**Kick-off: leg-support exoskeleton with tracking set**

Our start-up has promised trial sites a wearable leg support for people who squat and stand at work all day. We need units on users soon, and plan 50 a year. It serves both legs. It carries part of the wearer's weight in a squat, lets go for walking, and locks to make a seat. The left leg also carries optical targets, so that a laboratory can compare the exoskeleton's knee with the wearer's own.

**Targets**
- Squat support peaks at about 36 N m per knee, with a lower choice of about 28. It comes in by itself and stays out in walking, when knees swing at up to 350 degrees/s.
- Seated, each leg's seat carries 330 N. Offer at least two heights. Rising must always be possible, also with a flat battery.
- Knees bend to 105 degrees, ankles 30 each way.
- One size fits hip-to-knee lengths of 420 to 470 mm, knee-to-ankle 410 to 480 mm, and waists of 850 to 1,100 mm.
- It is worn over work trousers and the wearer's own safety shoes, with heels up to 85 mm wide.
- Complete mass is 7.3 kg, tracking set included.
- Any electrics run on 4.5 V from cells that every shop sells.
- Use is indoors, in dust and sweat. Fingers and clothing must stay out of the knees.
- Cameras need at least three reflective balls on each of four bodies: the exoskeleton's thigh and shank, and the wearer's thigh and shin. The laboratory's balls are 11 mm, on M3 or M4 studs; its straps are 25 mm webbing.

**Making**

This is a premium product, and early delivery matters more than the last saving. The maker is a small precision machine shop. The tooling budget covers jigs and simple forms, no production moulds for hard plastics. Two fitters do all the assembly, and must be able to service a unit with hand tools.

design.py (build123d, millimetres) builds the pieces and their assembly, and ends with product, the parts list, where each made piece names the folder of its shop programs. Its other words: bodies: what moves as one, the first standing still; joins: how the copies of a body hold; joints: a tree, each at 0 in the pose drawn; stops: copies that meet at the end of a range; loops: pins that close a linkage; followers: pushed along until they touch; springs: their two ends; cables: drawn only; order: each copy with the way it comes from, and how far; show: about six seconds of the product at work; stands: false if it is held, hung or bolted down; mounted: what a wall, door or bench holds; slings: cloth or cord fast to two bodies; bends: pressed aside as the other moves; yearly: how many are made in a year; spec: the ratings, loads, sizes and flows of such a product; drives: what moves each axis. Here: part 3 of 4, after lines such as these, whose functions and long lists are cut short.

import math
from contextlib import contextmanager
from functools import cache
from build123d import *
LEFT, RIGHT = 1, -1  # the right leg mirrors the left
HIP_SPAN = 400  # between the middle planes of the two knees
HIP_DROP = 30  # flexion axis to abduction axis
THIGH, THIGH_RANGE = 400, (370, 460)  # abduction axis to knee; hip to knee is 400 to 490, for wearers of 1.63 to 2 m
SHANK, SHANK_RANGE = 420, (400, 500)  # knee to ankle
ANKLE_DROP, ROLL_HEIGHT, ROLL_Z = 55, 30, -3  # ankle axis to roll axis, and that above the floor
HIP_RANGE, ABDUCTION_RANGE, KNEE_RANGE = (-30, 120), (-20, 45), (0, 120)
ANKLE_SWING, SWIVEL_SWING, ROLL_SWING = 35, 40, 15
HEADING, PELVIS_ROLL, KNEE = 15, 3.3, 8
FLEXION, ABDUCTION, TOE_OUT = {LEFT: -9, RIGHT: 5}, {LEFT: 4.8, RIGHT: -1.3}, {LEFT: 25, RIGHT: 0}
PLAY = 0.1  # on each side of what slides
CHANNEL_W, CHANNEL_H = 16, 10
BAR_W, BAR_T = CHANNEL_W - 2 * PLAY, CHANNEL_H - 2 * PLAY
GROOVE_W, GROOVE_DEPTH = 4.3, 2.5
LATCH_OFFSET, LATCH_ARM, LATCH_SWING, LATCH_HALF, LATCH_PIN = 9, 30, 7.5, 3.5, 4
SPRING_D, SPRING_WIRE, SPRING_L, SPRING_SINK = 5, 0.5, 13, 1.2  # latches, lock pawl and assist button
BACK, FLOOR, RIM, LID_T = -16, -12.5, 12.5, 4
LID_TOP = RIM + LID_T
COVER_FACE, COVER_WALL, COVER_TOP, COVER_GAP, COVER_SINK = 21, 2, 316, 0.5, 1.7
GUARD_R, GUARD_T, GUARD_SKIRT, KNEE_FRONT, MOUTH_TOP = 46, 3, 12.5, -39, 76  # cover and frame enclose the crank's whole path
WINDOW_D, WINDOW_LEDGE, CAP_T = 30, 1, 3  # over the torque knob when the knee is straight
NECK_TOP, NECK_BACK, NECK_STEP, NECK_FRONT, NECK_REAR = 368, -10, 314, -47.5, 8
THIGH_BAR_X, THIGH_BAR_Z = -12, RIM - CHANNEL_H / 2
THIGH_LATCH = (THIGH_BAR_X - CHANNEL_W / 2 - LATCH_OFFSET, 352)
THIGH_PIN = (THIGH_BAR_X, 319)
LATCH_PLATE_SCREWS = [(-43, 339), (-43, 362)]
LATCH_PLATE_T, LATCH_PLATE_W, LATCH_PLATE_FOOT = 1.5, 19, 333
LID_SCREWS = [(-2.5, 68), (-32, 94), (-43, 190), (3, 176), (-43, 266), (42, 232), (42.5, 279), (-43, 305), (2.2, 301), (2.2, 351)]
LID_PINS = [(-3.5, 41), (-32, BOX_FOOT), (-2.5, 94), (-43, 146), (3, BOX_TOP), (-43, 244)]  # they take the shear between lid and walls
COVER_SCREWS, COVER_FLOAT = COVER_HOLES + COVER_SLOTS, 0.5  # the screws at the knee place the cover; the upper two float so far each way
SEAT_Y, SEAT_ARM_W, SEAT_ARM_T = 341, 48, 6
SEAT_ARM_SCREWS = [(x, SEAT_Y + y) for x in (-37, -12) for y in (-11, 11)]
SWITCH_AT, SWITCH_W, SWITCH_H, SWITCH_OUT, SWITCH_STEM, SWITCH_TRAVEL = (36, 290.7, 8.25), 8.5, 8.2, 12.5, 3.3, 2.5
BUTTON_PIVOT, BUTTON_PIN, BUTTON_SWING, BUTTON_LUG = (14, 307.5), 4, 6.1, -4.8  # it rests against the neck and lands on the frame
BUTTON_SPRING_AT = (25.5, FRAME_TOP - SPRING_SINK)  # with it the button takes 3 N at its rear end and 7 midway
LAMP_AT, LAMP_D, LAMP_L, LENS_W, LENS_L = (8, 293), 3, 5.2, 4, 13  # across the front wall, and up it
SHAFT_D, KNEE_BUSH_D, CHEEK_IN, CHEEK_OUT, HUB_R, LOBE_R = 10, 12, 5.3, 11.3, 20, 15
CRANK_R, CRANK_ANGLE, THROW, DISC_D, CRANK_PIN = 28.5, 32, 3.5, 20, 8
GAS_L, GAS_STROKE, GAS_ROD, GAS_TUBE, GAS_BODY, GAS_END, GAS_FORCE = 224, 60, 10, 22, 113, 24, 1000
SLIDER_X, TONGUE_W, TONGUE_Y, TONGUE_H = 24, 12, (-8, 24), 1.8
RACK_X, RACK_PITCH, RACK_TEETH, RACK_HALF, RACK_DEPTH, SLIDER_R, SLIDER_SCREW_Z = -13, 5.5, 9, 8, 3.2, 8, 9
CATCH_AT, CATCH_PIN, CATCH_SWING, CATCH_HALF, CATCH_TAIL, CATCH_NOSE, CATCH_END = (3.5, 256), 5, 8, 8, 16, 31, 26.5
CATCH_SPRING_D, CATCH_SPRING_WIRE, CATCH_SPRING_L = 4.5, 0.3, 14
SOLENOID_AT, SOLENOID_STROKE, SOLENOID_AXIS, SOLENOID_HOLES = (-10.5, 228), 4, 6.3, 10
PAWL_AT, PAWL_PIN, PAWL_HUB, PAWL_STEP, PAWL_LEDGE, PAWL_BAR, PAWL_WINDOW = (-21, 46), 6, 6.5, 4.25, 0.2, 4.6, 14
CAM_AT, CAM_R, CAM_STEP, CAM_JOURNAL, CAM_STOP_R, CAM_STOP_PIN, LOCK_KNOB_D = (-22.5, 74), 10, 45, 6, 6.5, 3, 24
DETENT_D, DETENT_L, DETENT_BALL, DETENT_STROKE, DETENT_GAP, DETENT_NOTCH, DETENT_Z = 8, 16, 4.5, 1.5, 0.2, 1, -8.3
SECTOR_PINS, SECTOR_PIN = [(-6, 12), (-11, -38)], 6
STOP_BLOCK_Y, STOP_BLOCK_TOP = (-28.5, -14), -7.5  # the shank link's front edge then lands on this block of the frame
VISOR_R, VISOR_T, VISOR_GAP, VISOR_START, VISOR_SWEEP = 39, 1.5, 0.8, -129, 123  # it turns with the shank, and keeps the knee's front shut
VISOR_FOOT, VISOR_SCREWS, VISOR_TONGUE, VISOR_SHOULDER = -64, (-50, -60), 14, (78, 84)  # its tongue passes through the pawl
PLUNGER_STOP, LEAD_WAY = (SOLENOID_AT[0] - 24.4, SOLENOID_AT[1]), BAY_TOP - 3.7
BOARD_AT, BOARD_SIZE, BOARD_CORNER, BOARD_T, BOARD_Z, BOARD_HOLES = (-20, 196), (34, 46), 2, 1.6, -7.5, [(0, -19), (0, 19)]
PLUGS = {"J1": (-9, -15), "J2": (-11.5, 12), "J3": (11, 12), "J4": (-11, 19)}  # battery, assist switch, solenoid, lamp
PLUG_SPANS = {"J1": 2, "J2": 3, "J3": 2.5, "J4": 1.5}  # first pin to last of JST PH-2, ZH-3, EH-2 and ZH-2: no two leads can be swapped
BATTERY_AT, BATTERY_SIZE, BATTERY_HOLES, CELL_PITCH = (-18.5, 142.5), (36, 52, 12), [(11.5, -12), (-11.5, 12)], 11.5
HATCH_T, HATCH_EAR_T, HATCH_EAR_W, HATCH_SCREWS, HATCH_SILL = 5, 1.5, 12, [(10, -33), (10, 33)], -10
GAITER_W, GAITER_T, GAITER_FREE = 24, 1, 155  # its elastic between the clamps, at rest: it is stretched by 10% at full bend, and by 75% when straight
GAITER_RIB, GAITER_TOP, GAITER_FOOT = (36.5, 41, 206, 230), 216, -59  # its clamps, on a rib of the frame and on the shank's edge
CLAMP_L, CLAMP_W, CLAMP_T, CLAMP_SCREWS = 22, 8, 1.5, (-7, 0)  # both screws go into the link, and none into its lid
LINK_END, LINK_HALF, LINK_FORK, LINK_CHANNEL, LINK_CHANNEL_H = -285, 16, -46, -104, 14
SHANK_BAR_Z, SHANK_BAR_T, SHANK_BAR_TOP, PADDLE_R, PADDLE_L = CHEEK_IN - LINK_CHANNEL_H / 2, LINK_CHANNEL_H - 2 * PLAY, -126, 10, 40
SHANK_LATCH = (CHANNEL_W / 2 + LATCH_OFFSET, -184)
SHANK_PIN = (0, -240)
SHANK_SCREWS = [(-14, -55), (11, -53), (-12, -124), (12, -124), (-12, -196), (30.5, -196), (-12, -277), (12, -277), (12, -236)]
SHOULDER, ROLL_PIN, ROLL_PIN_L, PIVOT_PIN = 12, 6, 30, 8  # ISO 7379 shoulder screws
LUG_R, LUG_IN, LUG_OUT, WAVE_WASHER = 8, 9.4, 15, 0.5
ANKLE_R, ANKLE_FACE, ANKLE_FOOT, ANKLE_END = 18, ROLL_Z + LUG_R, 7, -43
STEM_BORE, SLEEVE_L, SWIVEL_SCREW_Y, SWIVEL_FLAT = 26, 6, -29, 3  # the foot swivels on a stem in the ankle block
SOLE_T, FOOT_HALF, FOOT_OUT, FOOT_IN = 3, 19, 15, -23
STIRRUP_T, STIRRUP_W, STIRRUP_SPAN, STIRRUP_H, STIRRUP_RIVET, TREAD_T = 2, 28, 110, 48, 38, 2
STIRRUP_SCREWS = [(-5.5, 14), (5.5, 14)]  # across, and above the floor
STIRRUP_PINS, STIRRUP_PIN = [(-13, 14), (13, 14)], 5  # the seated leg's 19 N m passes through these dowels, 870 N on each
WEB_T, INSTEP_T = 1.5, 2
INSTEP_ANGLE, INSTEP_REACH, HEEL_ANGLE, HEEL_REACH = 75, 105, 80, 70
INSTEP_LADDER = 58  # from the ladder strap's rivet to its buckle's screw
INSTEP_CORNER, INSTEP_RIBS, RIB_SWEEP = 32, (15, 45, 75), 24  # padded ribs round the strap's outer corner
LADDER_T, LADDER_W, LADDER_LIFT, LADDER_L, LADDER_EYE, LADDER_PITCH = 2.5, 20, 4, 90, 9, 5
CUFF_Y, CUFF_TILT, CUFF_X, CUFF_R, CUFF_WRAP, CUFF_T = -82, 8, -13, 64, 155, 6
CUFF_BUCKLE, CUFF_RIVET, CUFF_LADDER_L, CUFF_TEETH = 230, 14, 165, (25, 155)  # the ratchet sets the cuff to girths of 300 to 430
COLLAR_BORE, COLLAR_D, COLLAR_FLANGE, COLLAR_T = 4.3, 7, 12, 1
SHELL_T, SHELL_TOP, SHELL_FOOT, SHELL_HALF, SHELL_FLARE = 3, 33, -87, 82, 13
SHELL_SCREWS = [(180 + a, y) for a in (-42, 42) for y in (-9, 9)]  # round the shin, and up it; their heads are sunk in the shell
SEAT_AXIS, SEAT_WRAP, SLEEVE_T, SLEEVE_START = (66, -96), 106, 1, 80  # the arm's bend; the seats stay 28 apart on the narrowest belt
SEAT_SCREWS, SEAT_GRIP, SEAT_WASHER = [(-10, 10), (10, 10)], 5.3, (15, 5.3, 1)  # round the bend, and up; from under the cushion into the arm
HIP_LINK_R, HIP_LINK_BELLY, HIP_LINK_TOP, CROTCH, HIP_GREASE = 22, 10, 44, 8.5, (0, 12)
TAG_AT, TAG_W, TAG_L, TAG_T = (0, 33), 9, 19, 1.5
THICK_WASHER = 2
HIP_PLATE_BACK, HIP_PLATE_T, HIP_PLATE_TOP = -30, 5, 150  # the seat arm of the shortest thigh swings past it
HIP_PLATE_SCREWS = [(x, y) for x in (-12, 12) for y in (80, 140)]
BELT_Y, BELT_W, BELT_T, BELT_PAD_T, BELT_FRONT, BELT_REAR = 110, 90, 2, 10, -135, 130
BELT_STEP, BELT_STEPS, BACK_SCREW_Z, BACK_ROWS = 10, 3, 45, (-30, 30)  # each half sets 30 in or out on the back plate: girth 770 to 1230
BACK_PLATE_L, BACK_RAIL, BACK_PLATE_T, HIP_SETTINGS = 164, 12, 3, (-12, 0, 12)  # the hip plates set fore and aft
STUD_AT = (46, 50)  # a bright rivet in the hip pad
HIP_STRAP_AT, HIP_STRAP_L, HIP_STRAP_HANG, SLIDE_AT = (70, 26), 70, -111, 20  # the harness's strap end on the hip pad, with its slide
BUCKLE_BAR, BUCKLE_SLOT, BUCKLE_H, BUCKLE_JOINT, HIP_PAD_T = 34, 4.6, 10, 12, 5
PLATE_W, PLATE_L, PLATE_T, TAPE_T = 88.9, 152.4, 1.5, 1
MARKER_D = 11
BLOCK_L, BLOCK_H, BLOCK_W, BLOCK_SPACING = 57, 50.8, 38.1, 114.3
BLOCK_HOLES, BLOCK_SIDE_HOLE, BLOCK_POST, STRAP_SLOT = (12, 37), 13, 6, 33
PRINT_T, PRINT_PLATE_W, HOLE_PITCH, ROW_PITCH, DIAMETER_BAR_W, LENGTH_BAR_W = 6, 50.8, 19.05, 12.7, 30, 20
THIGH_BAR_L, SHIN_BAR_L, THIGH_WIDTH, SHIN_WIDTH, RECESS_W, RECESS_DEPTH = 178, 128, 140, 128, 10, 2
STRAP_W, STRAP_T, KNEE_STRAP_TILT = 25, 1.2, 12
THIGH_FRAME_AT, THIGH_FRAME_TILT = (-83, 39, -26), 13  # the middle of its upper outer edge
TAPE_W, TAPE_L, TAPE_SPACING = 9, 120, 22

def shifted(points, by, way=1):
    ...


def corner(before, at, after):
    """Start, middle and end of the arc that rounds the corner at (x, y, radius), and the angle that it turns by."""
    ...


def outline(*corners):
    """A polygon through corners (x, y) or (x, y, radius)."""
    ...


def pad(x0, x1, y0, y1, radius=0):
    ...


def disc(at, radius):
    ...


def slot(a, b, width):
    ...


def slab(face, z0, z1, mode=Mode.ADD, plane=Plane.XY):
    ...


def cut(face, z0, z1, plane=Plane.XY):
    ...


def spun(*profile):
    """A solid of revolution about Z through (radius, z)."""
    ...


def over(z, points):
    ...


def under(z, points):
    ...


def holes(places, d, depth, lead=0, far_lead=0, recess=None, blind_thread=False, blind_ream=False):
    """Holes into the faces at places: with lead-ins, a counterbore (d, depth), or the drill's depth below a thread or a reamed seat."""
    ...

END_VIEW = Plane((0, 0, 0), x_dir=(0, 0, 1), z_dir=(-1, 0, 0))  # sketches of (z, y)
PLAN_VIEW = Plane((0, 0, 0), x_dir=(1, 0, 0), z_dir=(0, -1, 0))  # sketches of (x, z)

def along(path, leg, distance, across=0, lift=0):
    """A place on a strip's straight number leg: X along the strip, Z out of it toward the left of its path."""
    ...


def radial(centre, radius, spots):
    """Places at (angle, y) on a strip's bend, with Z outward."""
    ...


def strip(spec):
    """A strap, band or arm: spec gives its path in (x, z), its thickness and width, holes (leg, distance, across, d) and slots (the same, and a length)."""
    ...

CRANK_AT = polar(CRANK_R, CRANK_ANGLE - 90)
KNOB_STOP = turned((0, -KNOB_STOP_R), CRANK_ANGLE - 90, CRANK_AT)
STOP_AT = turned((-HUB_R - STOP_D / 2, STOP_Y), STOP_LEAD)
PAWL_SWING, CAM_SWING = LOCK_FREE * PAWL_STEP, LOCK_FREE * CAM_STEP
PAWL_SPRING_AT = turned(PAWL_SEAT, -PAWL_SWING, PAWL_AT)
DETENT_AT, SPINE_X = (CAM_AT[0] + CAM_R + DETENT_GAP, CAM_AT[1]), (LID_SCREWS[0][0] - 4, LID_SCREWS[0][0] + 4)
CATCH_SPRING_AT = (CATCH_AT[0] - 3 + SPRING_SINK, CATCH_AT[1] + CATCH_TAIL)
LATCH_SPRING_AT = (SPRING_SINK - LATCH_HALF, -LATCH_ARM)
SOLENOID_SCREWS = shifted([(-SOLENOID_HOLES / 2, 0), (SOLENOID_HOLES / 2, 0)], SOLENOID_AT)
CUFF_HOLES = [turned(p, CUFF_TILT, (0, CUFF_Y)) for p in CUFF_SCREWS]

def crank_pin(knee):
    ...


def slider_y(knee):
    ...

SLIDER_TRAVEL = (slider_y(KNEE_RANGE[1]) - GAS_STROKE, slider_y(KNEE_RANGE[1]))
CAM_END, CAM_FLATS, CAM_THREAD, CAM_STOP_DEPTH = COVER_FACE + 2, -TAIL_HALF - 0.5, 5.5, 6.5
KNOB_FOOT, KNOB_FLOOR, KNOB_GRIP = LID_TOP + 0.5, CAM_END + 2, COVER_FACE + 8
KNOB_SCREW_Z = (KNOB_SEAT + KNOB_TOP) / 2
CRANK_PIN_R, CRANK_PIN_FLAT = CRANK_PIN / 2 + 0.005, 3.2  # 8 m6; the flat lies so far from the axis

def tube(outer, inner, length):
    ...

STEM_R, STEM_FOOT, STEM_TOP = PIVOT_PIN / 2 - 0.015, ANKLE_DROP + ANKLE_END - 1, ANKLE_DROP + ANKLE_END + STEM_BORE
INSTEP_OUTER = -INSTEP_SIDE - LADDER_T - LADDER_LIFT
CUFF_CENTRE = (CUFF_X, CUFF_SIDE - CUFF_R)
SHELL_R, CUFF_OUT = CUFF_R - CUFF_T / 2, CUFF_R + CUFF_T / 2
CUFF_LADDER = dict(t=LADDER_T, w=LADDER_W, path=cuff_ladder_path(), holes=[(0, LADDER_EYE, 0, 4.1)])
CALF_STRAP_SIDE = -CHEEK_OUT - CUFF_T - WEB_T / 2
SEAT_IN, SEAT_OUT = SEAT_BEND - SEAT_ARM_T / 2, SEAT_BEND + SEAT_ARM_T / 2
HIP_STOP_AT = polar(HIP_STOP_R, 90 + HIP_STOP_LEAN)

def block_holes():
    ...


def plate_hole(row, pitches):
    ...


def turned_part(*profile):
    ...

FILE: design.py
def make_nut(d, flats, height, collar=0):
    with BuildPart() as nut:
        with BuildSketch():
            RegularPolygon(flats / 2, 6, major_radius=False)
        extrude(amount=height)
        if collar:
            slab(disc((0, 0), flats / 2 - 0.25), height, height + collar)
        cut(disc((0, 0), d / 2), 0, height + collar)
    return nut.part


def make_wave_washer():  # a flat ring of its fitted height
    return tube(12, 6.4, WAVE_WASHER)


def make_e_clip():
    with BuildPart() as clip:
        slab(disc((0, 0), 8), 0, 1)
        cut(disc((0, 0), 4), 0, 1)
        cut(outline((0, -3.3), (3, -3.3), (9, -5), (9, 5), (3, 3.3), (0, 3.3)), 0, 1)
    return clip.part


def make_o_ring():
    with BuildPart() as ring:
        Torus(9.25, 0.75)
    return ring.part


def make_cell():
    return turned_part((0, 0), (5.15, 0, 0.5), (5.15, 43.1, 0.5), (1.85, 43.1), (1.85, 44.3), (0, 44.3))


GAS_CAP, GAS_ROOM = 6, GAS_STROKE + 20


def gas_eye(x, way):
    slab(disc((x, 0), 8), -5, 5)
    slab(pad(*sorted((x, x + way * GAS_END)), -6.4, 6.4), -5, 5)
    cut(disc((x, 0), CRANK_PIN / 2 + 0.05), -5, 5)


def make_gas_tube():
    with BuildPart() as part:
        slab(disc((0, 0), GAS_TUBE / 2), GAS_END, GAS_END + GAS_BODY, plane=Plane.YZ)
        fillet(part.edges().filter_by(GeomType.CIRCLE), 2.2)
        cut(disc((0, 0), GAS_ROD / 2 + PLAY), GAS_END + GAS_CAP, GAS_END + GAS_BODY, Plane.YZ)
        gas_eye(0, 1)
    return part.part


def make_gas_rod():
    with BuildPart() as part:
        slab(disc((0, 0), GAS_ROD / 2), GAS_END + GAS_CAP + GAS_ROOM, GAS_L - GAS_END, plane=Plane.YZ)
        gas_eye(GAS_L, -1)
    return part.part


def make_gas_charge():
    return tube(GAS_ROD, GAS_ROD / 2, GAS_ROOM)


def make_solenoid_body():
    axis = (0, SOLENOID_AXIS)
    with BuildPart() as body:
        slab(pad(-10, 10, -6, 6), 0, 11)
        cut(pad(-9, 9, -6, 6), 1, 11)
        slab(disc(axis, 4.3), -9, 9, plane=Plane.YZ)
        cut(disc(axis, 2.1), -4, 10, Plane.YZ)
        cut(disc(axis, 0.85), -10, -4, Plane.YZ)
        holes(over(1, [(way * SOLENOID_HOLES / 2, 0) for way in (1, -1)]), 2, 1)
    return body.part


def make_solenoid_plunger():  # drawn pulled in
    with BuildPart() as plunger:
        for radius, x0, x1 in ((0.75, -15, -4), (2, -4, 17.8), (3.6, 12.8, 13.4)):
            slab(disc((0, SOLENOID_AXIS), radius), x0, x1, plane=Plane.YZ)
    return plunger.part


def square(width):
    return pad(-width / 2, width / 2, -width / 2, width / 2)


def make_switch_body():
    with BuildPart() as body:
        slab(square(SWITCH_W), 0, SWITCH_H)
        cut(square(SWITCH_STEM + 0.2), SWITCH_H - 1, SWITCH_H)
        cut(square(SWITCH_STEM + 1.2), SWITCH_H - 1.75 - SWITCH_TRAVEL, SWITCH_H - 0.7)
        with GridLocations(2.5, 5, 3, 2):
            Box(0.6, 0.3, 3.5, align=(Align.CENTER, Align.CENTER, Align.MAX))
    return body.part


def make_switch_stem():
    with BuildPart() as stem:
        slab(square(SWITCH_STEM + 1), SWITCH_H - 1.75, SWITCH_H - 0.75)
        slab(square(SWITCH_STEM), SWITCH_H - 0.75, SWITCH_OUT)
    return stem.part


CELL_L, CELL_Z, TRAY_FLOOR = 44.3, 6.65, 1.5


def make_battery_holder():
    w, length, h = BATTERY_SIZE
    with BuildPart() as tray:
        slab(pad(-w / 2, w / 2, -length / 2, length / 2, 1), 0, h)
        cut(pad(1.1 - w / 2, w / 2 - 1.1, 1.5 - length / 2, length / 2 - 1.5), TRAY_FLOOR, h)
        cut(pad(-w, w, -length / 4, length / 4), h / 2, h)
        for k in (-1, 0, 1):  # contacts
            for way in (1, -1):
                slab(disc((k * CELL_PITCH, CELL_Z), 3), way * CELL_L / 2, way * (length / 2 - 1), plane=Plane.XZ)
        for way in (1, -1):
            slab(pad(way * CELL_PITCH / 2 - 0.6, way * CELL_PITCH / 2 + 0.6, 1 - length / 2, length / 2 - 1), TRAY_FLOOR, h / 2)
        with Locations(*over(TRAY_FLOOR, BATTERY_HOLES)):
            add(spun((0, 0), (3.4, 0), (3.4 - TRAY_FLOOR, -TRAY_FLOOR), (0, -TRAY_FLOOR)), mode=Mode.SUBTRACT)
    return tray.part


def make_marker(base, stud, stud_l):
    """A reflective ball on a round base, with a threaded stud."""
    with BuildPart() as marker:
        add(spun((0, -stud_l), (stud / 2, -stud_l), (stud / 2, 0), (base / 2, 0), (base / 2, 1), (2.5, 3), (0, 3)))
        with Locations((0, 0, 2 + MARKER_D / 2)):
            Sphere(MARKER_D / 2)
    return marker.part


def make_tape():
    with BuildPart() as tape:
        slab(pad(-TAPE_W / 2, TAPE_W / 2, -TAPE_L / 2, TAPE_L / 2), 0, TAPE_T)
    return tape.part


def ladder_teeth(places):
    """Places on the strap's face, with X toward its tip."""
    with Locations(*places):
        add(Solid.extrude(Plane.XZ.offset(-7.5).location * outline((-0.2, 0.3), (LADDER_PITCH, -1), (LADDER_PITCH, 0.3)), (0, -15, 0)), mode=Mode.SUBTRACT)


def make_ladder_strap():
    half = LADDER_W / 2
    with BuildPart() as ladder:
        slab(outline((-LADDER_EYE, -half, 6), (LADDER_L, -half, 8), (LADDER_L, half, 8), (-LADDER_EYE, half, 6)), 0, LADDER_T)
        ladder_teeth([Pos(x, 0, LADDER_T) for x in range(18, LADDER_L - 8, LADDER_PITCH)])
        holes(over(LADDER_T, [(0, 0)]), 4.1, LADDER_T)
    return ladder.part


def make_cuff_ladder():
    path = CUFF_LADDER["path"]
    first, second = corner(*path[:3]), corner(*path[1:])
    with BuildLine() as middle:
        for a, b in ((path[0], first[0]), (first[2], second[0]), (second[2], path[3])):
            Line(a, b)
        for arc in (first, second):
            ThreePointArc(*arc[:3])
    course = middle.wire()
    shares = [(LADDER_EYE + x) / course.length for x in range(*CUFF_TEETH, LADDER_PITCH)]
    with BuildPart() as ladder:
        add(strip(CUFF_LADDER))
        ladder_teeth([along([tuple(course @ s), tuple(course @ s + course % s)], 0, 0, 0, LADDER_T / 2) for s in shares])
    return ladder.part


def make_ratchet_buckle(seat=0):
    """The ladder strap runs through it along X. Its base is flat, or hollowed to the radius of its seat."""
    base = -2.5 if seat else 0
    with BuildPart() as buckle:
        slab(outline((-17, base), (15, base), (15, 8), (24, 14, 1), (23, 16.5, 1), (2, 15, 12), (-17, 9, 3)), -13.5, 13.5, plane=Plane.XZ)
        if seat:
            cut(disc((0, -seat), seat), -15, 15, Plane.XZ)
        cut(pad(-20, 20, -10.1, 10.1), LADDER_LIFT, LADDER_LIFT + LADDER_T)
        cut(pad(-5, -2, -10.1, 10.1), LADDER_LIFT, 20)
        holes(over(LADDER_LIFT, [(0, 0)]), 4, LADDER_LIFT - base)
    return buckle.part


def make_strap_slide():
    """The webbing runs through it along X."""
    with BuildPart() as slide:
        slab(pad(-10, 10, -15.5, 15.5, 3), 0, WEB_T + 1.5)
        cut(pad(-12, 12, -STRAP_W / 2, STRAP_W / 2), 0, WEB_T)
        for way in (1, -1):
            cut(pad(*sorted((way * 1.5, way * 7.5)), -12, 12, 1), WEB_T, WEB_T + 1.5)
    return slide.part


def make_cam_buckle():
    """The webbing runs through it along X, under the cam."""
    with BuildPart() as buckle:
        slab(outline((-22, -16, 3), (12, -16, 6), (22, -10, 4), (22, 10, 4), (12, 16, 6), (-22, 16, 3)), 0, 9)
        chamfer(buckle.edges().group_by(Axis.Z)[-1], 1)
        cut(pad(-25, 25, -STRAP_W / 2, STRAP_W / 2), 0, STRAP_T)
        for window in (pad(-13, -8, -9, 9, 2), slot((1, 3), (11, 3), 6), slot((-3, -7), (3, -7), 4)):
            cut(window, STRAP_T, 9)
    return buckle.part


def belt_buckle_half(length, bar):
    """One half of a side-release buckle, from the joint along X."""
    with BuildPart() as half:
        slab(pad(0, length, -28.5, 28.5, 5), 0, BUCKLE_H)
        slab(outline((0, 0), (length - 22, 0), (length, 2.8), (length, 7.2), (length - 22, BUCKLE_H), (0, BUCKLE_H)), -30, 30, Mode.INTERSECT, Plane.XZ)
        cut(pad(bar - BUCKLE_SLOT, bar, -25.5, 25.5), 0, BUCKLE_H)
    return half.part


def make_belt_buckle_socket():
    with BuildPart() as socket:
        add(belt_buckle_half(51, BUCKLE_BAR + BUCKLE_JOINT))
        cut(pad(0, 38, -24, 24), 1.8, BUCKLE_H - 1.8)
        cut(pad(9, 34, -30, 30), 1.8, BUCKLE_H - 1.8)
        for way in (1, -1):
            cut(disc((22, way * 35), 14), 0, BUCKLE_H)
    return socket.part


def make_belt_buckle_plug():
    with BuildPart() as plug:
        add(belt_buckle_half(27, BUCKLE_BAR - BUCKLE_JOINT))
        slab(pad(-30, 1, -3.5, 3.5), 2, BUCKLE_H - 2)
        for way in (1, -1):
            slab(outline(*[(x, way * y) for x, y in ((1, 18.6), (1, 23.8), (-9, 23.8), (-9, 28), (-23, 27), (-36, 13), (-34, 11), (-22, 18.6))]), 2, BUCKLE_H - 2)
    return plug.part


def limb_strap(width, depth):
    """The path of a red strap: x runs from the inner block's face, z round the limb from the blocks' feet."""
    t, radius = STRAP_T / 2, width / 2 - 27
    hook = [(1.5 * STRAP_T, 26), (1.5 * STRAP_T, 14, 6), (BLOCK_POST + t, 3, 6), (BLOCK_POST + t, -BLOCK_POST - t, 3 + t), (-t, -BLOCK_POST - t, 1.5 * t)]
    return [*hook, (-t, depth, radius), (width + t, depth, radius), *shifted(hook[::-1], (width, 0), -1)]


def buckle_place(path, leg, distance, turn):
    return along(path, leg, distance, 0, -STRAP_T / 2) * Rot(0, 0, turn)


def make_red_strap(path, buckle):
    with BuildPart() as strap:
        add(strip(dict(path=path, t=STRAP_T, w=STRAP_W)))
        with Locations(buckle):  # the loose tail
            add(strip(dict(path=[(22.5, STRAP_T / 2), (26, STRAP_T / 2, 3), (36, 8, 10), (50, 6)], t=STRAP_T, w=STRAP_W)))
    return strap.part


KNEE_STRAP_PIVOT, KNEE_STRAP_FRONT = 9.6, -14.6
KNEE_STRAP_FACE = THIGH_WIDTH - THIGH_FRAME_AT[2] + COVER_FACE + STRAP_T / 2
KNEE_STRAP = [(8.5, 30), (8.5, 0, 2), (-1, 0, 2), (-1, 112, 52), (THIGH_WIDTH - 20, 118, 60), (KNEE_STRAP_FACE, 90, 6), (KNEE_STRAP_FACE, KNEE_STRAP_FRONT, 3),
              (THIGH_WIDTH + 6, KNEE_STRAP_FRONT, 2), (THIGH_WIDTH + 4, 0, 2), (THIGH_WIDTH - 8.5, 0, 2), (THIGH_WIDTH - 8.5, 30)]
THIGH_STRAP, SHIN_STRAP = limb_strap(THIGH_WIDTH, 112), limb_strap(SHIN_WIDTH, 56)
RED_STRAPS = {"Knee strap": (KNEE_STRAP, buckle_place(KNEE_STRAP, 5, -38, 180)), "Thigh strap": (THIGH_STRAP, buckle_place(THIGH_STRAP, 5, THIGH_WIDTH / 2, 0)),
              "Shin strap": (SHIN_STRAP, buckle_place(SHIN_STRAP, 5, SHIN_WIDTH / 2, 0))}

# ---------------------------------------------------------------- where the pieces stand, and the order in which they go in
# Screws in metal go in with threadlocker, and pivots, slides and the cam with grease
PLACES, BODIES, STEPS = {}, {"left shank": []}, [[]]

JOINS, JOINTS, STOPS_MET, LOOPS, FOLLOWERS, SPRINGS, SLINGS, BENDS, CABLES, DRIVES = ([] for _ in range(10))
OVER, ROUND = Rot(180, 0, 0), Rot(0, 180, 0)
PLUS_X, MINUS_X, PLUS_Y, MINUS_Y = Rot(0, 90, 0), Rot(0, -90, 0), Rot(-90, 0, 0), Rot(90, 0, 0)  # turn Z that way


def point(place, *local):
    return list((place * Pos(*(local or (0, 0, 0)))).position)


def direction(place, *local):
    return list((place * Pos(*(local or (0, 0, 1)))).position - place.position)


def put(name, body, *places):
    """Notes where copies of a piece stand and what they move with, and gives their names."""
    known = PLACES.setdefault(name, [])
    names = [f"{name}-{len(known) + k + 1}" for k in range(len(places))]
    known += places
    BODIES.setdefault(body, []).extend(names)
    return names


def step(names, way, travel=40, **how):
    STEPS[-1].append({"put": names, **(how or ({"from": way, "travel": travel} if STEPS[-1] else {}))})


def fit(name, body, places, way=None, travel=40, join=None, **how):
    """One step of the assembly. The copies come in against way, or against their own Z; join is (a copy, how)."""
    many = isinstance(places, list)
    names = put(name, body, *(places if many else [places]))
    step(names, way or direction(PLACES[name][-1]), travel, **how)
    JOINS.extend([n, *join] for n in names if join)
    return names if many else names[0]


@contextmanager
def aside(name, way, travel=60):
    """What is built by itself, and then goes in as one."""
    STEPS.append([])
    yield
    steps = STEPS.pop()
    STEPS[-1].append({"group": name, "steps": steps})
    step(["@" + name], way, travel)


class Leg:
    """The links of one leg as they stand."""

    def __init__(self, side, pelvis):
        flexion, abduction = FLEXION[side], ABDUCTION[side]
        self.side, self.name = side, "left" if side == LEFT else "right"
        self.over, self.round = (Location(), Location()) if side == LEFT else (OVER, ROUND)  # a shared piece is turned over for the right leg
        self.hip_mount = pelvis * Pos(0, 0, side * (HIP_SPAN / 2 + THIGH_BAR_Z))
        self.hip = self.hip_mount * Rot(0, 0, -flexion)
        self.knuckle = self.hip * Pos(0, -HIP_DROP) * Rot(-side * abduction, 0, 0)
        self.thigh = self.knuckle * Pos(-THIGH_BAR_X, -THIGH, -side * THIGH_BAR_Z)
        self.shank = self.thigh * Rot(0, 0, KNEE)
        self.bar = self.shank * Pos(0, -SHANK, side * SHANK_BAR_Z)
        up, toe = direction(self.bar.inverse()), math.radians(side * TOE_OUT[side])  # ankle and roll are what sets the foot flat on the floor
        roll = math.asin(up[2] / math.cos(toe))
        self.dorsiflexion, self.roll = math.degrees(math.atan2(up[0], up[1]) - math.atan(math.tan(roll) * math.sin(toe))), math.degrees(roll)
        self.ankle = self.bar * Rot(0, 0, -self.dorsiflexion)
        self.swivel = self.ankle * Pos(0, -ANKLE_DROP, side * ROLL_Z) * Rot(0, side * TOE_OUT[side], 0)
        self.foot = self.swivel * Rot(self.roll, 0, 0)
        self.out, self.inward = direction(self.thigh, 0, 0, side), direction(self.thigh, 0, 0, -side)

    def body(self, name):
        return f"{self.name} {name}"

    def at(self, link, p=(0, 0), z=0, angle=0):
        return link * Pos(*p[:2], self.side * z) * Rot(0, 0, angle)

    def outward(self, link, points, z):
        return [self.at(link, p, z) * self.over for p in points]

    def inwards(self, link, points, z):
        return [place * OVER for place in self.outward(link, points, z)]

    def joint(self, name, kind, on, moves, place, limits=None, stops=(), up=False, **more):
        """A joint about or along the Z of place."""
        on, moves, axis = "pelvis" if on == "pelvis" else self.body(on), self.body(moves), direction(place)
        if up and self.side == LEFT:
            on, moves, axis = moves, on, direction(place, 0, 0, -1)
        JOINTS.append({"name": self.body(name), "type": kind, "on": on, "moves": moves, "at": point(place), "axis": axis,
                       **({"range": list(limits)} if limits else {}), **more})
        STOPS_MET.extend({"joint": self.body(name), "at": end, "between": list(pair)} for end, pair in zip(limits or (), stops) if pair)

    def spring(self, name, place, length, lever, link, way=None):
        """A coil spring from its lever to its seat in a link."""
        copy = fit(name, self.body(link), place, way or self.out)
        SPRINGS.append({"copy": copy, "from": [self.body(lever), point(place)], "to": [self.body(link), point(place, 0, 0, length)]})


def less(limits, value):
    return [limit - value for limit in limits]


def bushes(name, body, place, half, host):
    return [fit(name, body, place * turn * Pos(0, 0, half), join=(host, "press")) for turn in (Location(), OVER)]


def wave_washers(body, place):
    """They take up the end play of an abduction or roll axis, and their drag keeps an empty stirrup from flopping."""
    return [fit("Wave washer", body, place * turn * Pos(0, 0, LUG_IN - WAVE_WASHER), travel=10) for turn in (Location(), OVER)]


def cross_bolt(body, place):
    """The shoulder screw of an abduction or roll axis. The washer spans its neck, so that the nut stands on full thread."""
    end = place * Pos(0, 0, -ROLL_PIN_L / 2)
    fit("Shoulder screw 6x30", body, end, travel=45)
    fit("Thick washer", body, end * OVER, travel=15)
    fit("Lock nut M5", body, end * OVER * Pos(0, 0, THICK_WASHER), travel=15)


def build_length_latch(leg, name, place):
    """A rocker whose tooth a spring holds in a notch of the bar."""
    latch = fit("Length latch", leg.body(f"{name} latch"), place, leg.out)
    leg.spring("Latch spring", place * Pos(*LATCH_SPRING_AT) * MINUS_X, SPRING_L, f"{name} latch", name)
    return latch


def build_shank(leg):
    s, body, crank = leg.shank, leg.body("shank"), leg.body("crank")
    link = fit(f"Shank link {leg.name}", body, s)
    pressed = (link, "press")
    fit("Knee bush", body, leg.inwards(s, [(0, 0)], -CHEEK_OUT), join=pressed)
    fit("Dowel 6x22", body, leg.outward(s, SECTOR_PINS, -11), join=pressed)
    fit("Dowel 4x20", body, leg.outward(s, [SHANK_LATCH], -10), join=pressed)
    fit("Lock sector", body, s, leg.out)
    with aside(leg.body("shank bar"), leg.out):
        leg.shank_bar = fit("Shank bar", leg.body("shank bar"), leg.bar)
        bushes("Bush 8", leg.body("shank bar"), leg.bar, BAR_T / 2, leg.shank_bar)
    rocker = leg.at(s, SHANK_LATCH, CHEEK_IN - CHANNEL_H / 2) * ROUND
    latch = build_length_latch(leg, "shank", rocker)

    eye, pin = crank_pin(KNEE), (SLIDER_X, slider_y(KNEE))
    strut, slide = leg.at(leg.thigh, pin, 0, math.degrees(math.atan2(eye[1] - pin[1], eye[0] - pin[0]))), leg.at(leg.thigh, pin)
    with aside(leg.body("spring unit"), leg.out):
        leg.slider = fit("Slider", leg.body("slider"), slide)
        tube, rod = put("Gas spring tube", leg.body("gas tube"), strut) + put("Gas spring rod", leg.body("gas rod"), strut)
        gas, = put("Gas spring charge", leg.body("gas tube"), strut * Pos(GAS_END + GAS_CAP, 0) * PLUS_X)
        step([tube, rod, gas], direction(strut, 1, 0, 0))
        SPRINGS.append({"copy": gas, "from": [leg.body("gas tube"), point(PLACES["Gas spring charge"][-1])],
                        "to": [leg.body("gas rod"), point(strut, GAS_END + GAS_CAP + GAS_ROOM, 0, 0)]})
        fit("Dowel 8x28", leg.body("slider"), leg.outward(leg.thigh, [pin], -14))
        fit("Set screw M3x4", leg.body("slider"), slide * Pos(CRANK_PIN / 2 + 4, 0, SLIDER_SCREW_Z) * PLUS_X, travel=8)
    knob_at = leg.at(s, CRANK_AT, 0, CRANK_ANGLE - 90)
    with aside(leg.body("crank pin"), leg.inward):
        crank_disc = fit("Crank disc", crank, knob_at * leg.over)
        throw = fit("Crank pin", crank, knob_at * leg.over * Pos(THROW, 0), join=(crank_disc, "press"))
    with aside(leg.body("shank lid"), leg.out):
        lid = fit("Shank lid", body, leg.at(s, z=(CHEEK_IN + CHEEK_OUT) / 2))
        fit("Knee bush", body, leg.outward(s, [(0, 0)], CHEEK_OUT), join=(lid, "press"))
        knob_stop, = fit("Dowel 3x10", body, leg.outward(s, [KNOB_STOP], CHEEK_IN + PLAY), join=(lid, "press"))
        stop, = fit("Dowel 4x8", body, leg.outward(s, [SHANK_PIN], SHANK_BAR_Z + SHANK_BAR_T / 2 - GROOVE_DEPTH + 0.3), join=(lid, "press"))
    fit("Cap screw M3x16", body, leg.inwards(s, SHANK_SCREWS, -CHEEK_IN))
    with aside(leg.body("torque knob"), leg.out):
        knob = fit("Torque knob", crank, knob_at * leg.over)
        ring = fit("O-ring", crank, leg.at(knob_at, z=CHEEK_IN + PLAY + 3), leg.inward, 10)
    fit("Set screw M3x4", crank, leg.at(knob_at, (THROW + CRANK_PIN_FLAT + 4, 0), KNOB_SCREW_Z) * PLUS_X, travel=10)
    leg.link, leg.shank_lid, leg.shank_latch, leg.crank = link, lid, latch, [knob, crank_disc, throw, tube, rod]

    leg.joint("shank latch", "hinge", "shank", "shank latch", rocker * OVER, (0, LATCH_SWING), [(latch, leg.shank_bar), (latch, link)])
    leg.joint("shank length", "slide", "shank", "shank bar", leg.at(s, SHANK_PIN, SHANK_BAR_Z) * MINUS_Y, less(SHANK_RANGE, SHANK), [(leg.shank_bar, stop)] * 2,
              holds_by=[latch, leg.shank_bar], lifted=True)
    leg.joint("torque switch", "hinge", "shank", "crank", knob_at, (0, 180), [(knob, knob_stop)] * 2, holds_by=[ring, lid])
    bent = {leg.body("knee"): KNEE_RANGE[1] - KNEE, leg.body("torque switch"): 0}
    leg.joint("slider", "slide", "thigh", "slider", slide * PLUS_Y, less(SLIDER_TRAVEL, pin[1]), holds_by="load", after=bent)
    leg.joint("spring pivot", "hinge", "slider", "gas tube", strut)
    leg.joint("spring stroke", "slide", "gas tube", "gas rod", strut * Pos(GAS_END + GAS_BODY, 0) * MINUS_X, (0, GAS_STROKE), after=bent)
    LOOPS.append({"between": [leg.body("gas rod"), crank], "at": point(leg.thigh, *eye, 0), "axis": leg.out})


def build_electrics(leg, frame):
    t, body = leg.thigh, leg.body("thigh")
    coil = leg.at(t, SOLENOID_AT, FLOOR, 180) * leg.over
    solenoid = put("Solenoid body", body, coil) + put("Solenoid plunger", leg.body("plunger"), coil * Pos(SOLENOID_STROKE, 0))
    step(solenoid, leg.out)
    fit("Cap screw M2x5", body, leg.inwards(t, SOLENOID_SCREWS, BACK))
    board = leg.at(t, BOARD_AT, BOARD_Z) * leg.round
    fit("Control board", body, board)
    fit("Button screw M3x6", body, [board * Pos(*p, BOARD_T) for p in BOARD_HOLES])
    lamp_x = NECK_FRONT + LAMP_L - 0.3
    fit("Lamp", body, leg.at(t, (lamp_x, LAMP_AT[1]), LAMP_AT[0]) * MINUS_X, direction(t, 1, 0, 0), 5, join=(frame, "glue"))
    key = leg.at(t, SWITCH_AT, SWITCH_AT[2])
    case, stem = put("Switch body", body, key * PLUS_Y) + put("Switch stem", leg.body("switch stem"), key * PLUS_Y)
    step([case, stem], leg.out)
    JOINS.append([case, frame, "glue"])
    leg.stem, leg.plunger = stem, solenoid[1]
    leg.joint("assist switch", "slide", "thigh", "switch stem", key * MINUS_Y, (0, SWITCH_TRAVEL))
    leg.joint("solenoid", "slide", "thigh", "plunger", coil * Pos(0, 0, SOLENOID_AXIS) * MINUS_X, (0, SOLENOID_STROKE))
    DRIVES.append({"joint": leg.body("solenoid"), "by": solenoid, "rated": 0.4, "peak": 2.7, "speed": 100})  # 0.6 and 4 N at 5 V, here on 4.1

    x, y = BATTERY_AT[0], BATTERY_AT[1] + BATTERY_SIZE[1] / 2
    ways = {"J1": [(x, y, -3), (x + 3, y + 8, 2), (x + 6, y + 28, 3), (x - 1, y + 33, 5), (x - 3, y + 22, 7)],  # a loop lets the hatch come out
            "J2": [(SWITCH_AT[0], SWITCH_AT[1] - 3, 7), (35, LEAD_WAY, 1), (33, LEAD_WAY, -7), (25, LEAD_WAY, -13.4), (-5, LEAD_WAY, -13.4),
                   (-26, LEAD_WAY, -13.4), (-35, 280, -9), (-36, 268, -5), (-36, 256, -3), (-36, 240, 0), (-39, 222, 5)],
            "J3": [(SOLENOID_AT[0] - 5, SOLENOID_AT[1] - 3.5, -4), (SOLENOID_AT[0] - 6, SOLENOID_AT[1] - 10, 1)],
            "J4": [(lamp_x + 3, LAMP_AT[1], LAMP_AT[0]), (-33, 290, 8), (-30, 280, 8), (-28, 232, 8), (-26, 216, 8)]}
    for plug, way in ways.items():  # each lead is a pair of wires
        for pole, finish in ((-1, "red pvc"), (1, "black pvc")):
            pin, apart = board * Pos(*PLUGS[plug], BOARD_T) * Pos(pole * PLUG_SPANS[plug] / 2, 0), t * Pos(leg.side * pole, 0.6 * pole)
            CABLES.append({"d": 1.1, "finish": finish, "through": [*[[body, point(apart, px, py, leg.side * pz)] for px, py, pz in way],
                                                                   [body, point(pin, 0, 0, 12)], [body, point(pin, 0, 0, 5), leg.inward]]})


def build_battery(leg):
    body, hatch_at = leg.body("thigh"), leg.at(leg.thigh, BATTERY_AT) * leg.over
    tray = hatch_at * Pos(0, 0, BACK + HATCH_T)
    with aside(leg.body("battery"), leg.inward, 25):
        hatch = fit("Battery hatch", body, hatch_at)
        fit("Insert M3", body, [tray * Pos(*p, -0.5) for p in BATTERY_HOLES], join=(hatch, "press"))  # knurled and set in hot
        fit("Battery holder", body, tray)
        fit("Countersunk screw M3x5", body, [tray * Pos(*p, TRAY_FLOOR) for p in BATTERY_HOLES])
        fit("Cell", body, [tray * Pos(k * CELL_PITCH, 0, CELL_Z) * (PLUS_Y if k else MINUS_Y) * Pos(0, 0, -CELL_L / 2) for k in (-1, 0, 1)], leg.out)
    fit("Thumb screw", body, [hatch_at * place for place in under(BACK, HATCH_SCREWS)], travel=10)


def build_selector(leg):
    """The cam of the chair lock, with its stop pin and the ball that holds it at each setting."""
    body, cam_at = leg.body("lock cam"), leg.at(leg.thigh, CAM_AT)
    with aside(leg.body("selector"), leg.out):
        cam = fit("Lock cam", body, cam_at * leg.over)
        pin, = fit("Dowel 3x14", body, leg.outward(cam_at, [(CAM_STOP_R, 0)], RIM - PLAY - CAM_STOP_DEPTH), join=(cam, "press"))
    nose, pressed = leg.at(leg.thigh, DETENT_AT, DETENT_Z) * MINUS_X, DETENT_STROKE - DETENT_GAP - DETENT_NOTCH
    case, ball = put("Detent body", leg.body("thigh"), nose) + put("Detent ball", leg.body("detent ball"), nose * Pos(0, 0, -pressed))
    step([case, ball], direction(nose, 0, 0, -1), DETENT_L)
    leg.joint("detent", "slide", "thigh", "detent ball", nose * OVER, less((0, DETENT_STROKE), pressed))
    FOLLOWERS.append({"joint": leg.body("detent"), "between": [ball, cam], "toward": -1})
    return cam, pin, ball


def build_guards(leg):
    """The visor in front of the knee, and the gaiter behind it. Neither holds the lid or the cover."""
    thigh, shank = leg.body("thigh"), leg.body("shank")
    fit("Knee visor", shank, leg.shank * PLUS_Y, direction(leg.shank, -1, 0, 0))
    fit("Button screw M3x6", shank, [leg.at(leg.shank, (-HUB_R - VISOR_T, y)) * MINUS_X for y in VISOR_SCREWS], travel=10)
    gaiter = fit("Knee gaiter", thigh, leg.thigh * PLUS_Y, direction(leg.thigh, 1, 0, 0))
    for body, link, (x, y) in ((thigh, leg.thigh, (GAITER_RIB[1], GAITER_TOP)), (shank, leg.shank, (LINK_HALF, GAITER_FOOT))):
        seat = leg.at(link, (x + GAITER_T, y)) * leg.over * PLUS_X
        leg.gaiter_clamp = fit("Gaiter clamp", body, seat, travel=15)
        fit("Button screw M3x6", body, [seat * Pos(-z, 0, CLAMP_T) for z in CLAMP_SCREWS], travel=15)
    SLINGS.append([gaiter, thigh, shank])
    BENDS.extend([gaiter, name] for name in leg.crank)  # the crank presses it back: its lobes carry it ahead of pin and spring


def build_thigh(leg):
    t, body = leg.thigh, leg.body("thigh")
    frame = fit(f"Thigh frame {leg.name}", body, t)
    pressed = (frame, "press")
    shaft = fit("Knee shaft", body, t * leg.over, leg.inward, join=pressed)
    fit("Dowel 5x32", body, leg.outward(t, [STOP_AT, CATCH_AT], BACK), join=pressed)
    fit("Dowel 5x12", body, leg.outward(t, LID_PINS, LID_TOP - 12.3), join=pressed)
    fit("Dowel 4x30", body, leg.outward(t, [BUTTON_PIVOT], BACK + 1), join=pressed)
    fit("Dowel 6x32", body, leg.outward(t, [PAWL_AT], BACK), join=pressed)
    fit("Dowel 4x20", body, leg.outward(t, [THIGH_LATCH], RIM - PLAY - 20), join=pressed)
    stop, = fit("Dowel 4x8", body, leg.outward(t, [THIGH_PIN], THIGH_BAR_Z - BAR_T / 2 + GROOVE_DEPTH - 8.3), join=pressed)
    fit("Stop sleeve", body, leg.outward(t, [STOP_AT], STOP_BLOCK_TOP + 0.5))
    build_electrics(leg, frame)
    cam, cam_pin, ball = build_selector(leg)
    with aside(leg.body("shank"), leg.out):
        build_shank(leg)
    catch_at, pawl_at, cam_at = leg.at(t, CATCH_AT), leg.at(t, PAWL_AT, 0, -PAWL_SWING), leg.at(t, CAM_AT)
    catch = fit("Catch", leg.body("catch"), catch_at, leg.out)
    leg.spring("Catch spring", leg.at(t, CATCH_SPRING_AT) * MINUS_X, CATCH_SPRING_L, "catch", "thigh")
    pawl = fit("Lock pawl", leg.body("pawl"), pawl_at, leg.out)
    leg.spring("Latch spring", leg.at(t, PAWL_SPRING_AT, 0, -PAWL_SWING) * PLUS_X, SPRING_L, "pawl", "thigh")
    with aside(leg.body("thigh slide"), leg.out):
        leg.slide = fit("Thigh slide", leg.body("thigh slide"), leg.knuckle * leg.round)
        bushes("Bush 6", leg.body("thigh slide"), leg.knuckle * PLUS_X, BAR_W / 2, leg.slide)
    rocker = leg.at(t, THIGH_LATCH, THIGH_BAR_Z)
    latch = build_length_latch(leg, "thigh", rocker)
    build_guards(leg)
    lid = fit("Thigh lid", body, leg.at(t, z=RIM + LID_T / 2), leg.out)
    fit("Button screw M4x10", body, leg.outward(t, LID_SCREWS, LID_TOP))
    fit("E-clip", body, leg.outward(t, [(0, 0)], LID_TOP + PLAY), direction(t, -1, 0, 0), 12, join=(shaft, "snap"))
    fit("Latch plate", body, leg.at(t, z=RIM + LATCH_PLATE_T / 2), leg.out)
    fit("Button screw M3x6", body, leg.outward(t, LATCH_PLATE_SCREWS, RIM + LATCH_PLATE_T))
    fit("Lock knob", leg.body("lock cam"), cam_at * leg.over)
    fit("Button screw M3x6", leg.body("lock cam"), leg.outward(t, [CAM_AT], KNOB_FLOOR))
    pivot = leg.at(t, BUTTON_PIVOT, SWITCH_AT[2])
    with aside(leg.body("button"), leg.out):
        button = fit("Assist button", leg.body("button"), pivot)
        leg.spring("Latch spring", leg.at(t, BUTTON_SPRING_AT, SWITCH_AT[2]) * Pos(0, SPRING_L) * MINUS_Y, SPRING_L, "button", "thigh", direction(t, 0, -1, 0))
    with aside(leg.body("cover"), leg.out):
        leg.cover = fit(f"Thigh cover {leg.name}", body, t)
        fit("Lamp lens", body, leg.at(t, (NECK_FRONT - COVER_GAP, LAMP_AT[1]), LAMP_AT[0]) * MINUS_X, travel=5, join=(leg.cover, "glue"))
        fit("Knob cap", body, leg.outward(t, [CRANK_AT], COVER_FACE - GUARD_T + WINDOW_LEDGE), travel=5, join=(leg.cover, "press"))
    fit("Countersunk screw M3x8", body, leg.outward(t, COVER_SCREWS, COVER_FACE))
    build_battery(leg)

    leg.joint("knee", "hinge", "thigh", "shank", t, less(KNEE_RANGE, KNEE), [(frame, leg.link)] * 2, up=True, holds_by="load", lifted=True,
              after={leg.body("torque switch"): 0})
    leg.joint("thigh latch", "hinge", "thigh", "thigh latch", rocker * OVER, (0, LATCH_SWING), [(latch, leg.slide), (latch, frame)])
    leg.joint("thigh length", "slide", "thigh slide", "thigh", leg.at(t, THIGH_PIN, THIGH_BAR_Z) * MINUS_Y, less(THIGH_RANGE, THIGH),
              [(leg.slide, stop)] * 2, up=True, holds_by=[latch, leg.slide], lifted=True)
    leg.joint("catch", "hinge", "thigh", "catch", catch_at, (0, CATCH_SWING + 0.5))
    leg.joint("assist button", "hinge", "thigh", "button", pivot * OVER, (0, BUTTON_SWING), [(button, frame)] * 2)
    FOLLOWERS.append({"joint": leg.body("assist switch"), "between": [leg.stem, button], "toward": -1})
    leg.joint("lock selector", "hinge", "thigh", "lock cam", cam_at, (0, CAM_SWING), [(cam_pin, lid)] * 2, holds_by=[ball, cam])
    leg.joint("pawl", "hinge", "thigh", "pawl", pawl_at, (-1, PAWL_SWING + 0.5))
    FOLLOWERS.extend({"joint": leg.body(f"{name} latch"), "between": pair, "toward": -1} for name, pair in (("thigh", [latch, leg.slide]),
            ("shank", [leg.shank_latch, leg.shank_bar])))
    FOLLOWERS.extend([{"joint": leg.body("catch"), "between": [catch, leg.plunger], "toward": -1}, {"joint": leg.body("pawl"), "between": [pawl, cam],
            "toward": 1}])


def build_cuff(leg):
    body, level = leg.body("shank"), leg.at(leg.shank, (0, CUFF_Y), 0, CUFF_TILT)
    band, axis = level * leg.over, leg.at(level, (CUFF_X, 0), CUFF_CENTRE[1])
    buckle_at = band * radial(CUFF_CENTRE, CUFF_OUT, [(CUFF_BUCKLE, 0)])[0]
    with aside(leg.body("cuff"), leg.inward):
        arm = fit("Cuff arm", body, band)
        shell = fit("Shin shell", body, axis, direction(level, 1, 0, 0), 110)
        for place in radial(CUFF_CENTRE, SHELL_R - SHELL_T, SHELL_SCREWS):
            fit("Countersunk screw M3x8", body, band * place * OVER, travel=15)
        fit("Cuff buckle", body, buckle_at)
        fit("Button screw M4x10", body, buckle_at * OVER * Pos(0, 0, CUFF_T + PLAY), travel=15)
        liner = fit("Shin liner", body, axis, direction(level, 1, 0, 0), 15, join=(shell, "glue"))
        fit("Cuff ladder", body, band, in_place="threaded")
    leg.worn = [liner, fit("Calf strap", body, band, in_place="wound")]
    leg.cuff = [arm, fit("Rivet 4x4", body, band * along(CUFF_LADDER["path"], 0, LADDER_EYE, 0, LADDER_T / 2))]
    seats = leg.inwards(leg.shank, CUFF_HOLES, CALF_STRAP_SIDE - WEB_T / 2)
    fit("Strap collar", body, seats, travel=10)
    fit("Button screw M4x16", body, [seat * Pos(0, 0, COLLAR_T) for seat in seats], travel=20)


def build_instep(body, instep):
    """The padded strap with its buckle, and the ladder strap that the buckle grips."""
    ladder_at = instep * Pos(0, 0, -STIRRUP_T - WEB_T - LADDER_T)
    buckle_at = ladder_at * Pos(INSTEP_LADDER, 0, -LADDER_LIFT)
    strap = fit("Instep strap", body, instep, in_place="wound")
    for place in radial((INSTEP_REACH - INSTEP_CORNER, INSTEP_OUTER - INSTEP_CORNER), 0, [(angle, 0) for angle in INSTEP_RIBS]):
        fit("Instep rib", body, instep * place, travel=10, join=(strap, "sew"))
    fit("Ratchet buckle", body, buckle_at)
    fit("Strap collar", body, buckle_at * OVER * Pos(0, 0, WEB_T), travel=10)
    fit("Button screw M4x6", body, buckle_at * OVER * Pos(0, 0, WEB_T + COLLAR_T), travel=12)
    fit("Ladder strap", body, ladder_at, in_place="threaded")


def build_foot(leg):
    ankle, stem, body, f = leg.body("ankle"), leg.body("swivel"), leg.body("foot"), leg.foot
    roll_at, stem_at, mouth = leg.swivel * PLUS_X, leg.swivel * leg.round * PLUS_Y, leg.at(leg.ankle, (0, ANKLE_END), ROLL_Z) * MINUS_Y
    with aside(ankle, leg.inward):
        block = fit("Ankle block", ankle, leg.ankle * leg.round)
        fit("Sleeve bush 8", ankle, mouth * Pos(0, 0, -STEM_BORE), join=(block, "press"))
        fit("Bush 8", ankle, mouth, join=(block, "press"))
        with aside(stem, direction(mouth)):
            swivel = fit("Ankle swivel", stem, stem_at)
            bushes("Roll bush", stem, roll_at, BAR_W / 2, swivel)  # steel-backed, as the seated leg's thrust tilts the lug on its screw
        keeper = fit("Cap screw M4x6", stem, stem_at * Pos(0, SWIVEL_FLAT, ANKLE_DROP + SWIVEL_SCREW_Y) * PLUS_Y, travel=15)
    fit("Shoulder screw 8x12", ankle, leg.outward(leg.ankle, [(0, 0)], -SHOULDER / 2))
    stirrup_at = leg.at(f, (0, -ROLL_HEIGHT), FOOT_IN, 90)
    heel, instep = (leg.at(f, (0, STIRRUP_RIVET - ROLL_HEIGHT), FOOT_IN, 90 + a) * leg.over for a in (-HEEL_ANGLE, INSTEP_ANGLE))
    washers = wave_washers(stem, roll_at)
    with aside(body, direction(f, 0, -1, 0), 30):
        foot = fit("Foot block", body, f * leg.round)
        fit("Sole", body, f * Pos(0, SOLE_T - ROLL_HEIGHT) * leg.round * PLAN_VIEW.location, join=(foot, "glue"))
        fit("Dowel 5x12", body, leg.inwards(f, shifted(STIRRUP_PINS, (0, -ROLL_HEIGHT)), FOOT_IN + 9.5), join=(foot, "press"))
        stirrup = fit(f"Stirrup {leg.name}", body, stirrup_at, direction(f, 0, 0, -leg.side))
        fit("Tread", body, stirrup_at * Pos(TREAD_T / 2, 0) * leg.round * END_VIEW.location, direction(f, 0, -1, 0), join=(stirrup, "glue"))
        fit("Button screw M4x10", body, leg.inwards(f, shifted(STIRRUP_SCREWS, (0, -ROLL_HEIGHT)), FOOT_IN - STIRRUP_T), travel=15)
    cross_bolt(body, roll_at)
    fit("Heel strap", body, heel, in_place="wound")
    build_instep(body, instep)
    fit("Rivet 4x6", body, instep)
    fit("Rivet 4x5.5", body, instep * Pos(0, 0, -STIRRUP_SPAN) * OVER)
    leg.joint("ankle", "hinge", "shank bar", "ankle", leg.ankle * OVER, less((-ANKLE_SWING, ANKLE_SWING), leg.dorsiflexion), [(leg.shank_bar, block)] * 2,
              holds_by="load", lifted=True)
    leg.joint("ankle swivel", "hinge", "ankle", "swivel", stem_at * Pos(0, 0, STEM_FOOT + 4) * leg.over, less((-SWIVEL_SWING, SWIVEL_SWING), TOE_OUT[leg.side]),
              [(keeper, block)] * 2, holds_by="load", lifted=True)
    leg.joint("ankle roll", "hinge", "swivel", "foot", roll_at, less((-ROLL_SWING, ROLL_SWING), leg.roll), [(swivel, foot)] * 2, holds_by=[washers[0], foot],
              lifted=True)


def build_seat(leg):
    t, body = leg.thigh, leg.body("thigh")
    axis = leg.at(t, (SEAT_AXIS[0], SEAT_Y), SEAT_AXIS[1])
    band, seats = leg.at(t, (0, SEAT_Y)) * leg.over, [axis * place * OVER for place in radial((0, 0), SEAT_IN - SEAT_GRIP, SEAT_SCREWS)]
    with aside(leg.body("seat"), leg.inward):
        arm = fit("Seat arm", body, band)
        shell = leg.seat = fit("Seat shell", body, axis, direction(t, -1, 0, 0))
        for seat in seats:
            fit("Large washer", body, seat, travel=15)
            fit("Button screw M5x12", body, seat * Pos(0, 0, SEAT_WASHER[2]), travel=25)
        fit("Seat cushion", body, axis, direction(t, -1, 0, 0), join=(shell, "glue"))
        fit("Seat sleeve", body, band, join=(arm, "glue"), in_place="wound")
    fit("Button screw M5x12", body, leg.inwards(t, SEAT_ARM_SCREWS, NECK_BACK - SEAT_ARM_T))


def build_hip(leg):
    body, knuckle_at = leg.body("hip link"), leg.hip * Pos(0, -HIP_DROP) * (MINUS_X if leg.side == LEFT else PLUS_X)
    wave_washers(leg.body("thigh slide"), knuckle_at)
    with aside(leg.body("hip link"), direction(leg.hip, 0, 1, 0)):
        link = fit("Hip link", body, leg.hip)
        bushes("Bush 8", body, leg.hip, BAR_T / 2, link)
        leg.hip_stop, = fit("Dowel 6x16", body, leg.inwards(leg.hip, [HIP_STOP_AT], BAR_T / 2), join=(link, "press"))
        fit("Hip tag", body, leg.at(leg.hip, TAG_AT, (BAR_T + TAG_T) / 2), direction(leg.hip, 0, 0, leg.side))
        fit("Button screw M3x6", body, leg.outward(leg.hip, [TAG_AT], BAR_T / 2 + TAG_T))
        fit("Bright screw M4x6", body, leg.outward(leg.hip, [HIP_GREASE], BAR_T / 2))
    cross_bolt(body, leg.hip * Pos(0, -HIP_DROP) * MINUS_X)
    leg.joint("abduction", "hinge", "hip link", "thigh slide", knuckle_at, less(ABDUCTION_RANGE, ABDUCTION[leg.side]), [(leg.slide, link)] * 2, up=True,
              holds_by="load", lifted=True, after={f"{other.name} abduction": 15 for other in LEGS if other is not leg})


def belt_screws(name, seats):
    fit("Belt collar", "pelvis", seats, travel=10)
    fit(name, "pelvis", [seat * Pos(0, 0, COLLAR_T) for seat in seats])


def build_hip_pad(leg):
    face = leg.at(leg.hip_mount, z=HIP_PLATE_BACK)
    tail = leg.at(face, HIP_STRAP_AT, 0, HIP_STRAP_HANG) * leg.over
    felt = fit("Hip pad", "pelvis", leg.at(face, z=-HIP_PAD_T / 2), direction(PELVIS, 0, 0, -leg.side), join=(leg.hip_plate, "glue"))
    fit("Rivet 4x5", "pelvis", leg.outward(face, [STUD_AT], 0))
    strap = fit("Hip strap", "pelvis", tail, join=(felt, "sew"))
    JOINS.append([strap, fit("Strap slide", "pelvis", tail * Pos(SLIDE_AT, 0), travel=15), "tie"])


def build_belt(legs):
    """Two halves, which are screwed to the back plate at the wearer's width."""
    middle = PELVIS * Pos(0, BELT_Y)
    back = middle * Pos(BELT_REAR - BELT_T, 0) * MINUS_X
    plate, bands = fit("Back plate", "pelvis", back), []
    for leg in legs:
        bands.append(fit("Belt band", "pelvis", middle * leg.over, direction(PELVIS, 1, 0, 0), 10))
        belt_screws("Button screw M4x6", [back * place for place in under(-BELT_T, [(leg.side * BACK_SCREW_Z, y) for y in BACK_ROWS])])
        leg.hip_plate = fit("Hip plate", "pelvis", leg.hip_mount * leg.round)
        belt_screws("Button screw M4x8", leg.inwards(leg.hip_mount, HIP_PLATE_SCREWS, HIP_PLATE_BACK - BELT_T))
        tape = fit("Pad tape", "pelvis", middle * leg.over, join=(bands[-1], "sew"), in_place="wound")
        fit("Belt pad", "pelvis", middle * leg.over, join=(tape, "glue"), in_place="wound")
    fit("Back pad", "pelvis", back * Pos(0, 0, BACK_PLATE_T), join=(plate, "glue"))
    clasp = middle * Pos(BELT_FRONT - 0.5, 0, BUCKLE_JOINT) * MINUS_X
    halves = put("Belt buckle plug", "pelvis", clasp) + put("Belt buckle socket", "pelvis", clasp * Rot(0, 0, 180))
    step(halves, direction(clasp))
    for leg, band, half in zip(legs, bands, halves):
        strap = fit("Buckle strap", "pelvis", middle * leg.over, join=(band, "sew"), in_place="threaded")
        JOINS.append([strap, half, "tie"])  # looped round the buckle's bar, and pulled to length

def build_leg(leg):
    with aside(leg.body("leg"), direction(PELVIS, 0, 0, leg.side), 30):
        build_thigh(leg)
        build_cuff(leg)
        build_foot(leg)
        build_seat(leg)
        build_hip(leg)
    fit("Shoulder screw 8x12", "pelvis", leg.outward(leg.hip_mount, [(0, 0)], -SHOULDER / 2))
    build_hip_pad(leg)
    leg.joint("hip", "hinge", "pelvis", "hip link", leg.hip_mount * OVER, less(HIP_RANGE, FLEXION[leg.side]), [(leg.hip_stop, leg.hip_plate)] * 2, up=True,
              holds_by="load", lifted=True)


def stick_plate(name, body, face, offset, markers, screws, host):
    """A metal marker plate, on two strips of tape."""
    tapes = fit("Tape", body, [face * Pos(way * TAPE_SPACING / 2, offset[1]) for way in (1, -1)], join=(host, "glue"))
    place = face * Pos(*offset, TAPE_T)
    with aside(name.lower(), direction(face)):
        plate = fit(name, body, place)
        fit("Plate marker", body, [place * Pos(*p, PLATE_T) for p in markers])
        fit("Bright screw M3x2", body, [place * Pos(*p, PLATE_T) for p in screws])  # they only plug spare threads
    JOINS.extend([tape, plate, "glue"] for tape in tapes)
    return plate


def build_blue_frame(name, body, edge, width, plate_holes, bar_markers, straps):
    """Two arches of saddle blocks. X runs out from the inner face, Y away from the limb, Z down the limb."""
    f = edge * Plane((0, 0, 0), x_dir=(0, 0, 1), z_dir=(0, -1, 0)).location * Pos(-width, -BLOCK_H)
    arches, blocks = [f * Pos(0, 0, way * BLOCK_SPACING / 2) for way in (-1, 1)], []
    row = BLOCK_H - BLOCK_SIDE_HOLE
    plate, bar = f * Plane((0, row, 0), x_dir=(0, 1, 0), z_dir=(-1, 0, 0)).location, f * Plane((width, row, 0), x_dir=(0, 1, 0), z_dir=(1, 0, 0)).location

    def marked(place, points):
        fit("Frame marker", body, [place * Pos(*p, PRINT_T) for p in points])
        fit("Nut M4", body, [place * Pos(*p) * OVER for p in points], travel=10)

    with aside(f"{name.lower()} frame", direction(f, 0, 1, 0)):
        for k, arch in enumerate(arches):
            top = arch * Pos(0, BLOCK_H) * PLUS_Y
            with aside(f"{name.lower()} arch {k + 1}", direction(f, 0, 1, 0)):
                fit(f"{name} diameter bar", body, top)
                marked(top, [(width / 2, 0)])
                for place in (arch, arch * Pos(width, 0) * ROUND):
                    with aside(f"saddle {len(PLACES.get('Saddle block', [])) + 1}", direction(f, 0, -1, 0)):
                        blocks.append(fit("Saddle block", body, place))
                        for hole in block_holes():
                            fit("Insert M4", body, place * hole, join=(blocks[-1], "press"))  # knurled and set in hot
                fit("Button screw M4x12", body, [top * Pos(x, 0, PRINT_T) for x in BLOCK_HOLES])
                fit("Button screw M4x10", body, [top * Pos(width - x, 0, PRINT_T - RECESS_DEPTH) for x in BLOCK_HOLES])
        for piece, place, points in (("Printed marker plate", plate, [plate_hole(*hole) for hole in plate_holes]),
                                     ("Length bar", bar, [(0, y) for y in bar_markers])):
            fit(piece, body, place)
            fit("Button screw M4x12", body, [place * Pos(0, way * BLOCK_SPACING / 2, PRINT_T) for way in (1, -1)])
            marked(place, points)
    names = []
    for k, (arch, strap) in enumerate(zip(arches, straps)):
        place = arch * (Pos(0, KNEE_STRAP_PIVOT) * Rot(KNEE_STRAP_TILT, 0, 0) if strap == "Knee strap" else Location()) * MINUS_Y
        fit("Cam buckle", body, place * RED_STRAPS[strap][1], travel=15)
        names.append(fit(strap, body, place, in_place="threaded"))
        # A strap is threaded through both its blocks and drawn tight round the limb; the knee strap bears on the cover instead
        JOINS.extend([names[-1], block, "tie"] for block in blocks[2 * k:2 * k + 2 - (strap == "Knee strap")])
    return names


LEVEL = Rot(0, 0, HEADING) * Rot(90 + PELVIS_ROLL, 0, 0)
PELVIS = Pos(0, 0, ROLL_HEIGHT - min(Leg(side, LEVEL).foot.position.Z for side in (LEFT, RIGHT))) * LEVEL
LEGS = NEAR, FAR = Leg(LEFT, PELVIS), Leg(RIGHT, PELVIS)
build_belt(LEGS)
build_leg(NEAR)
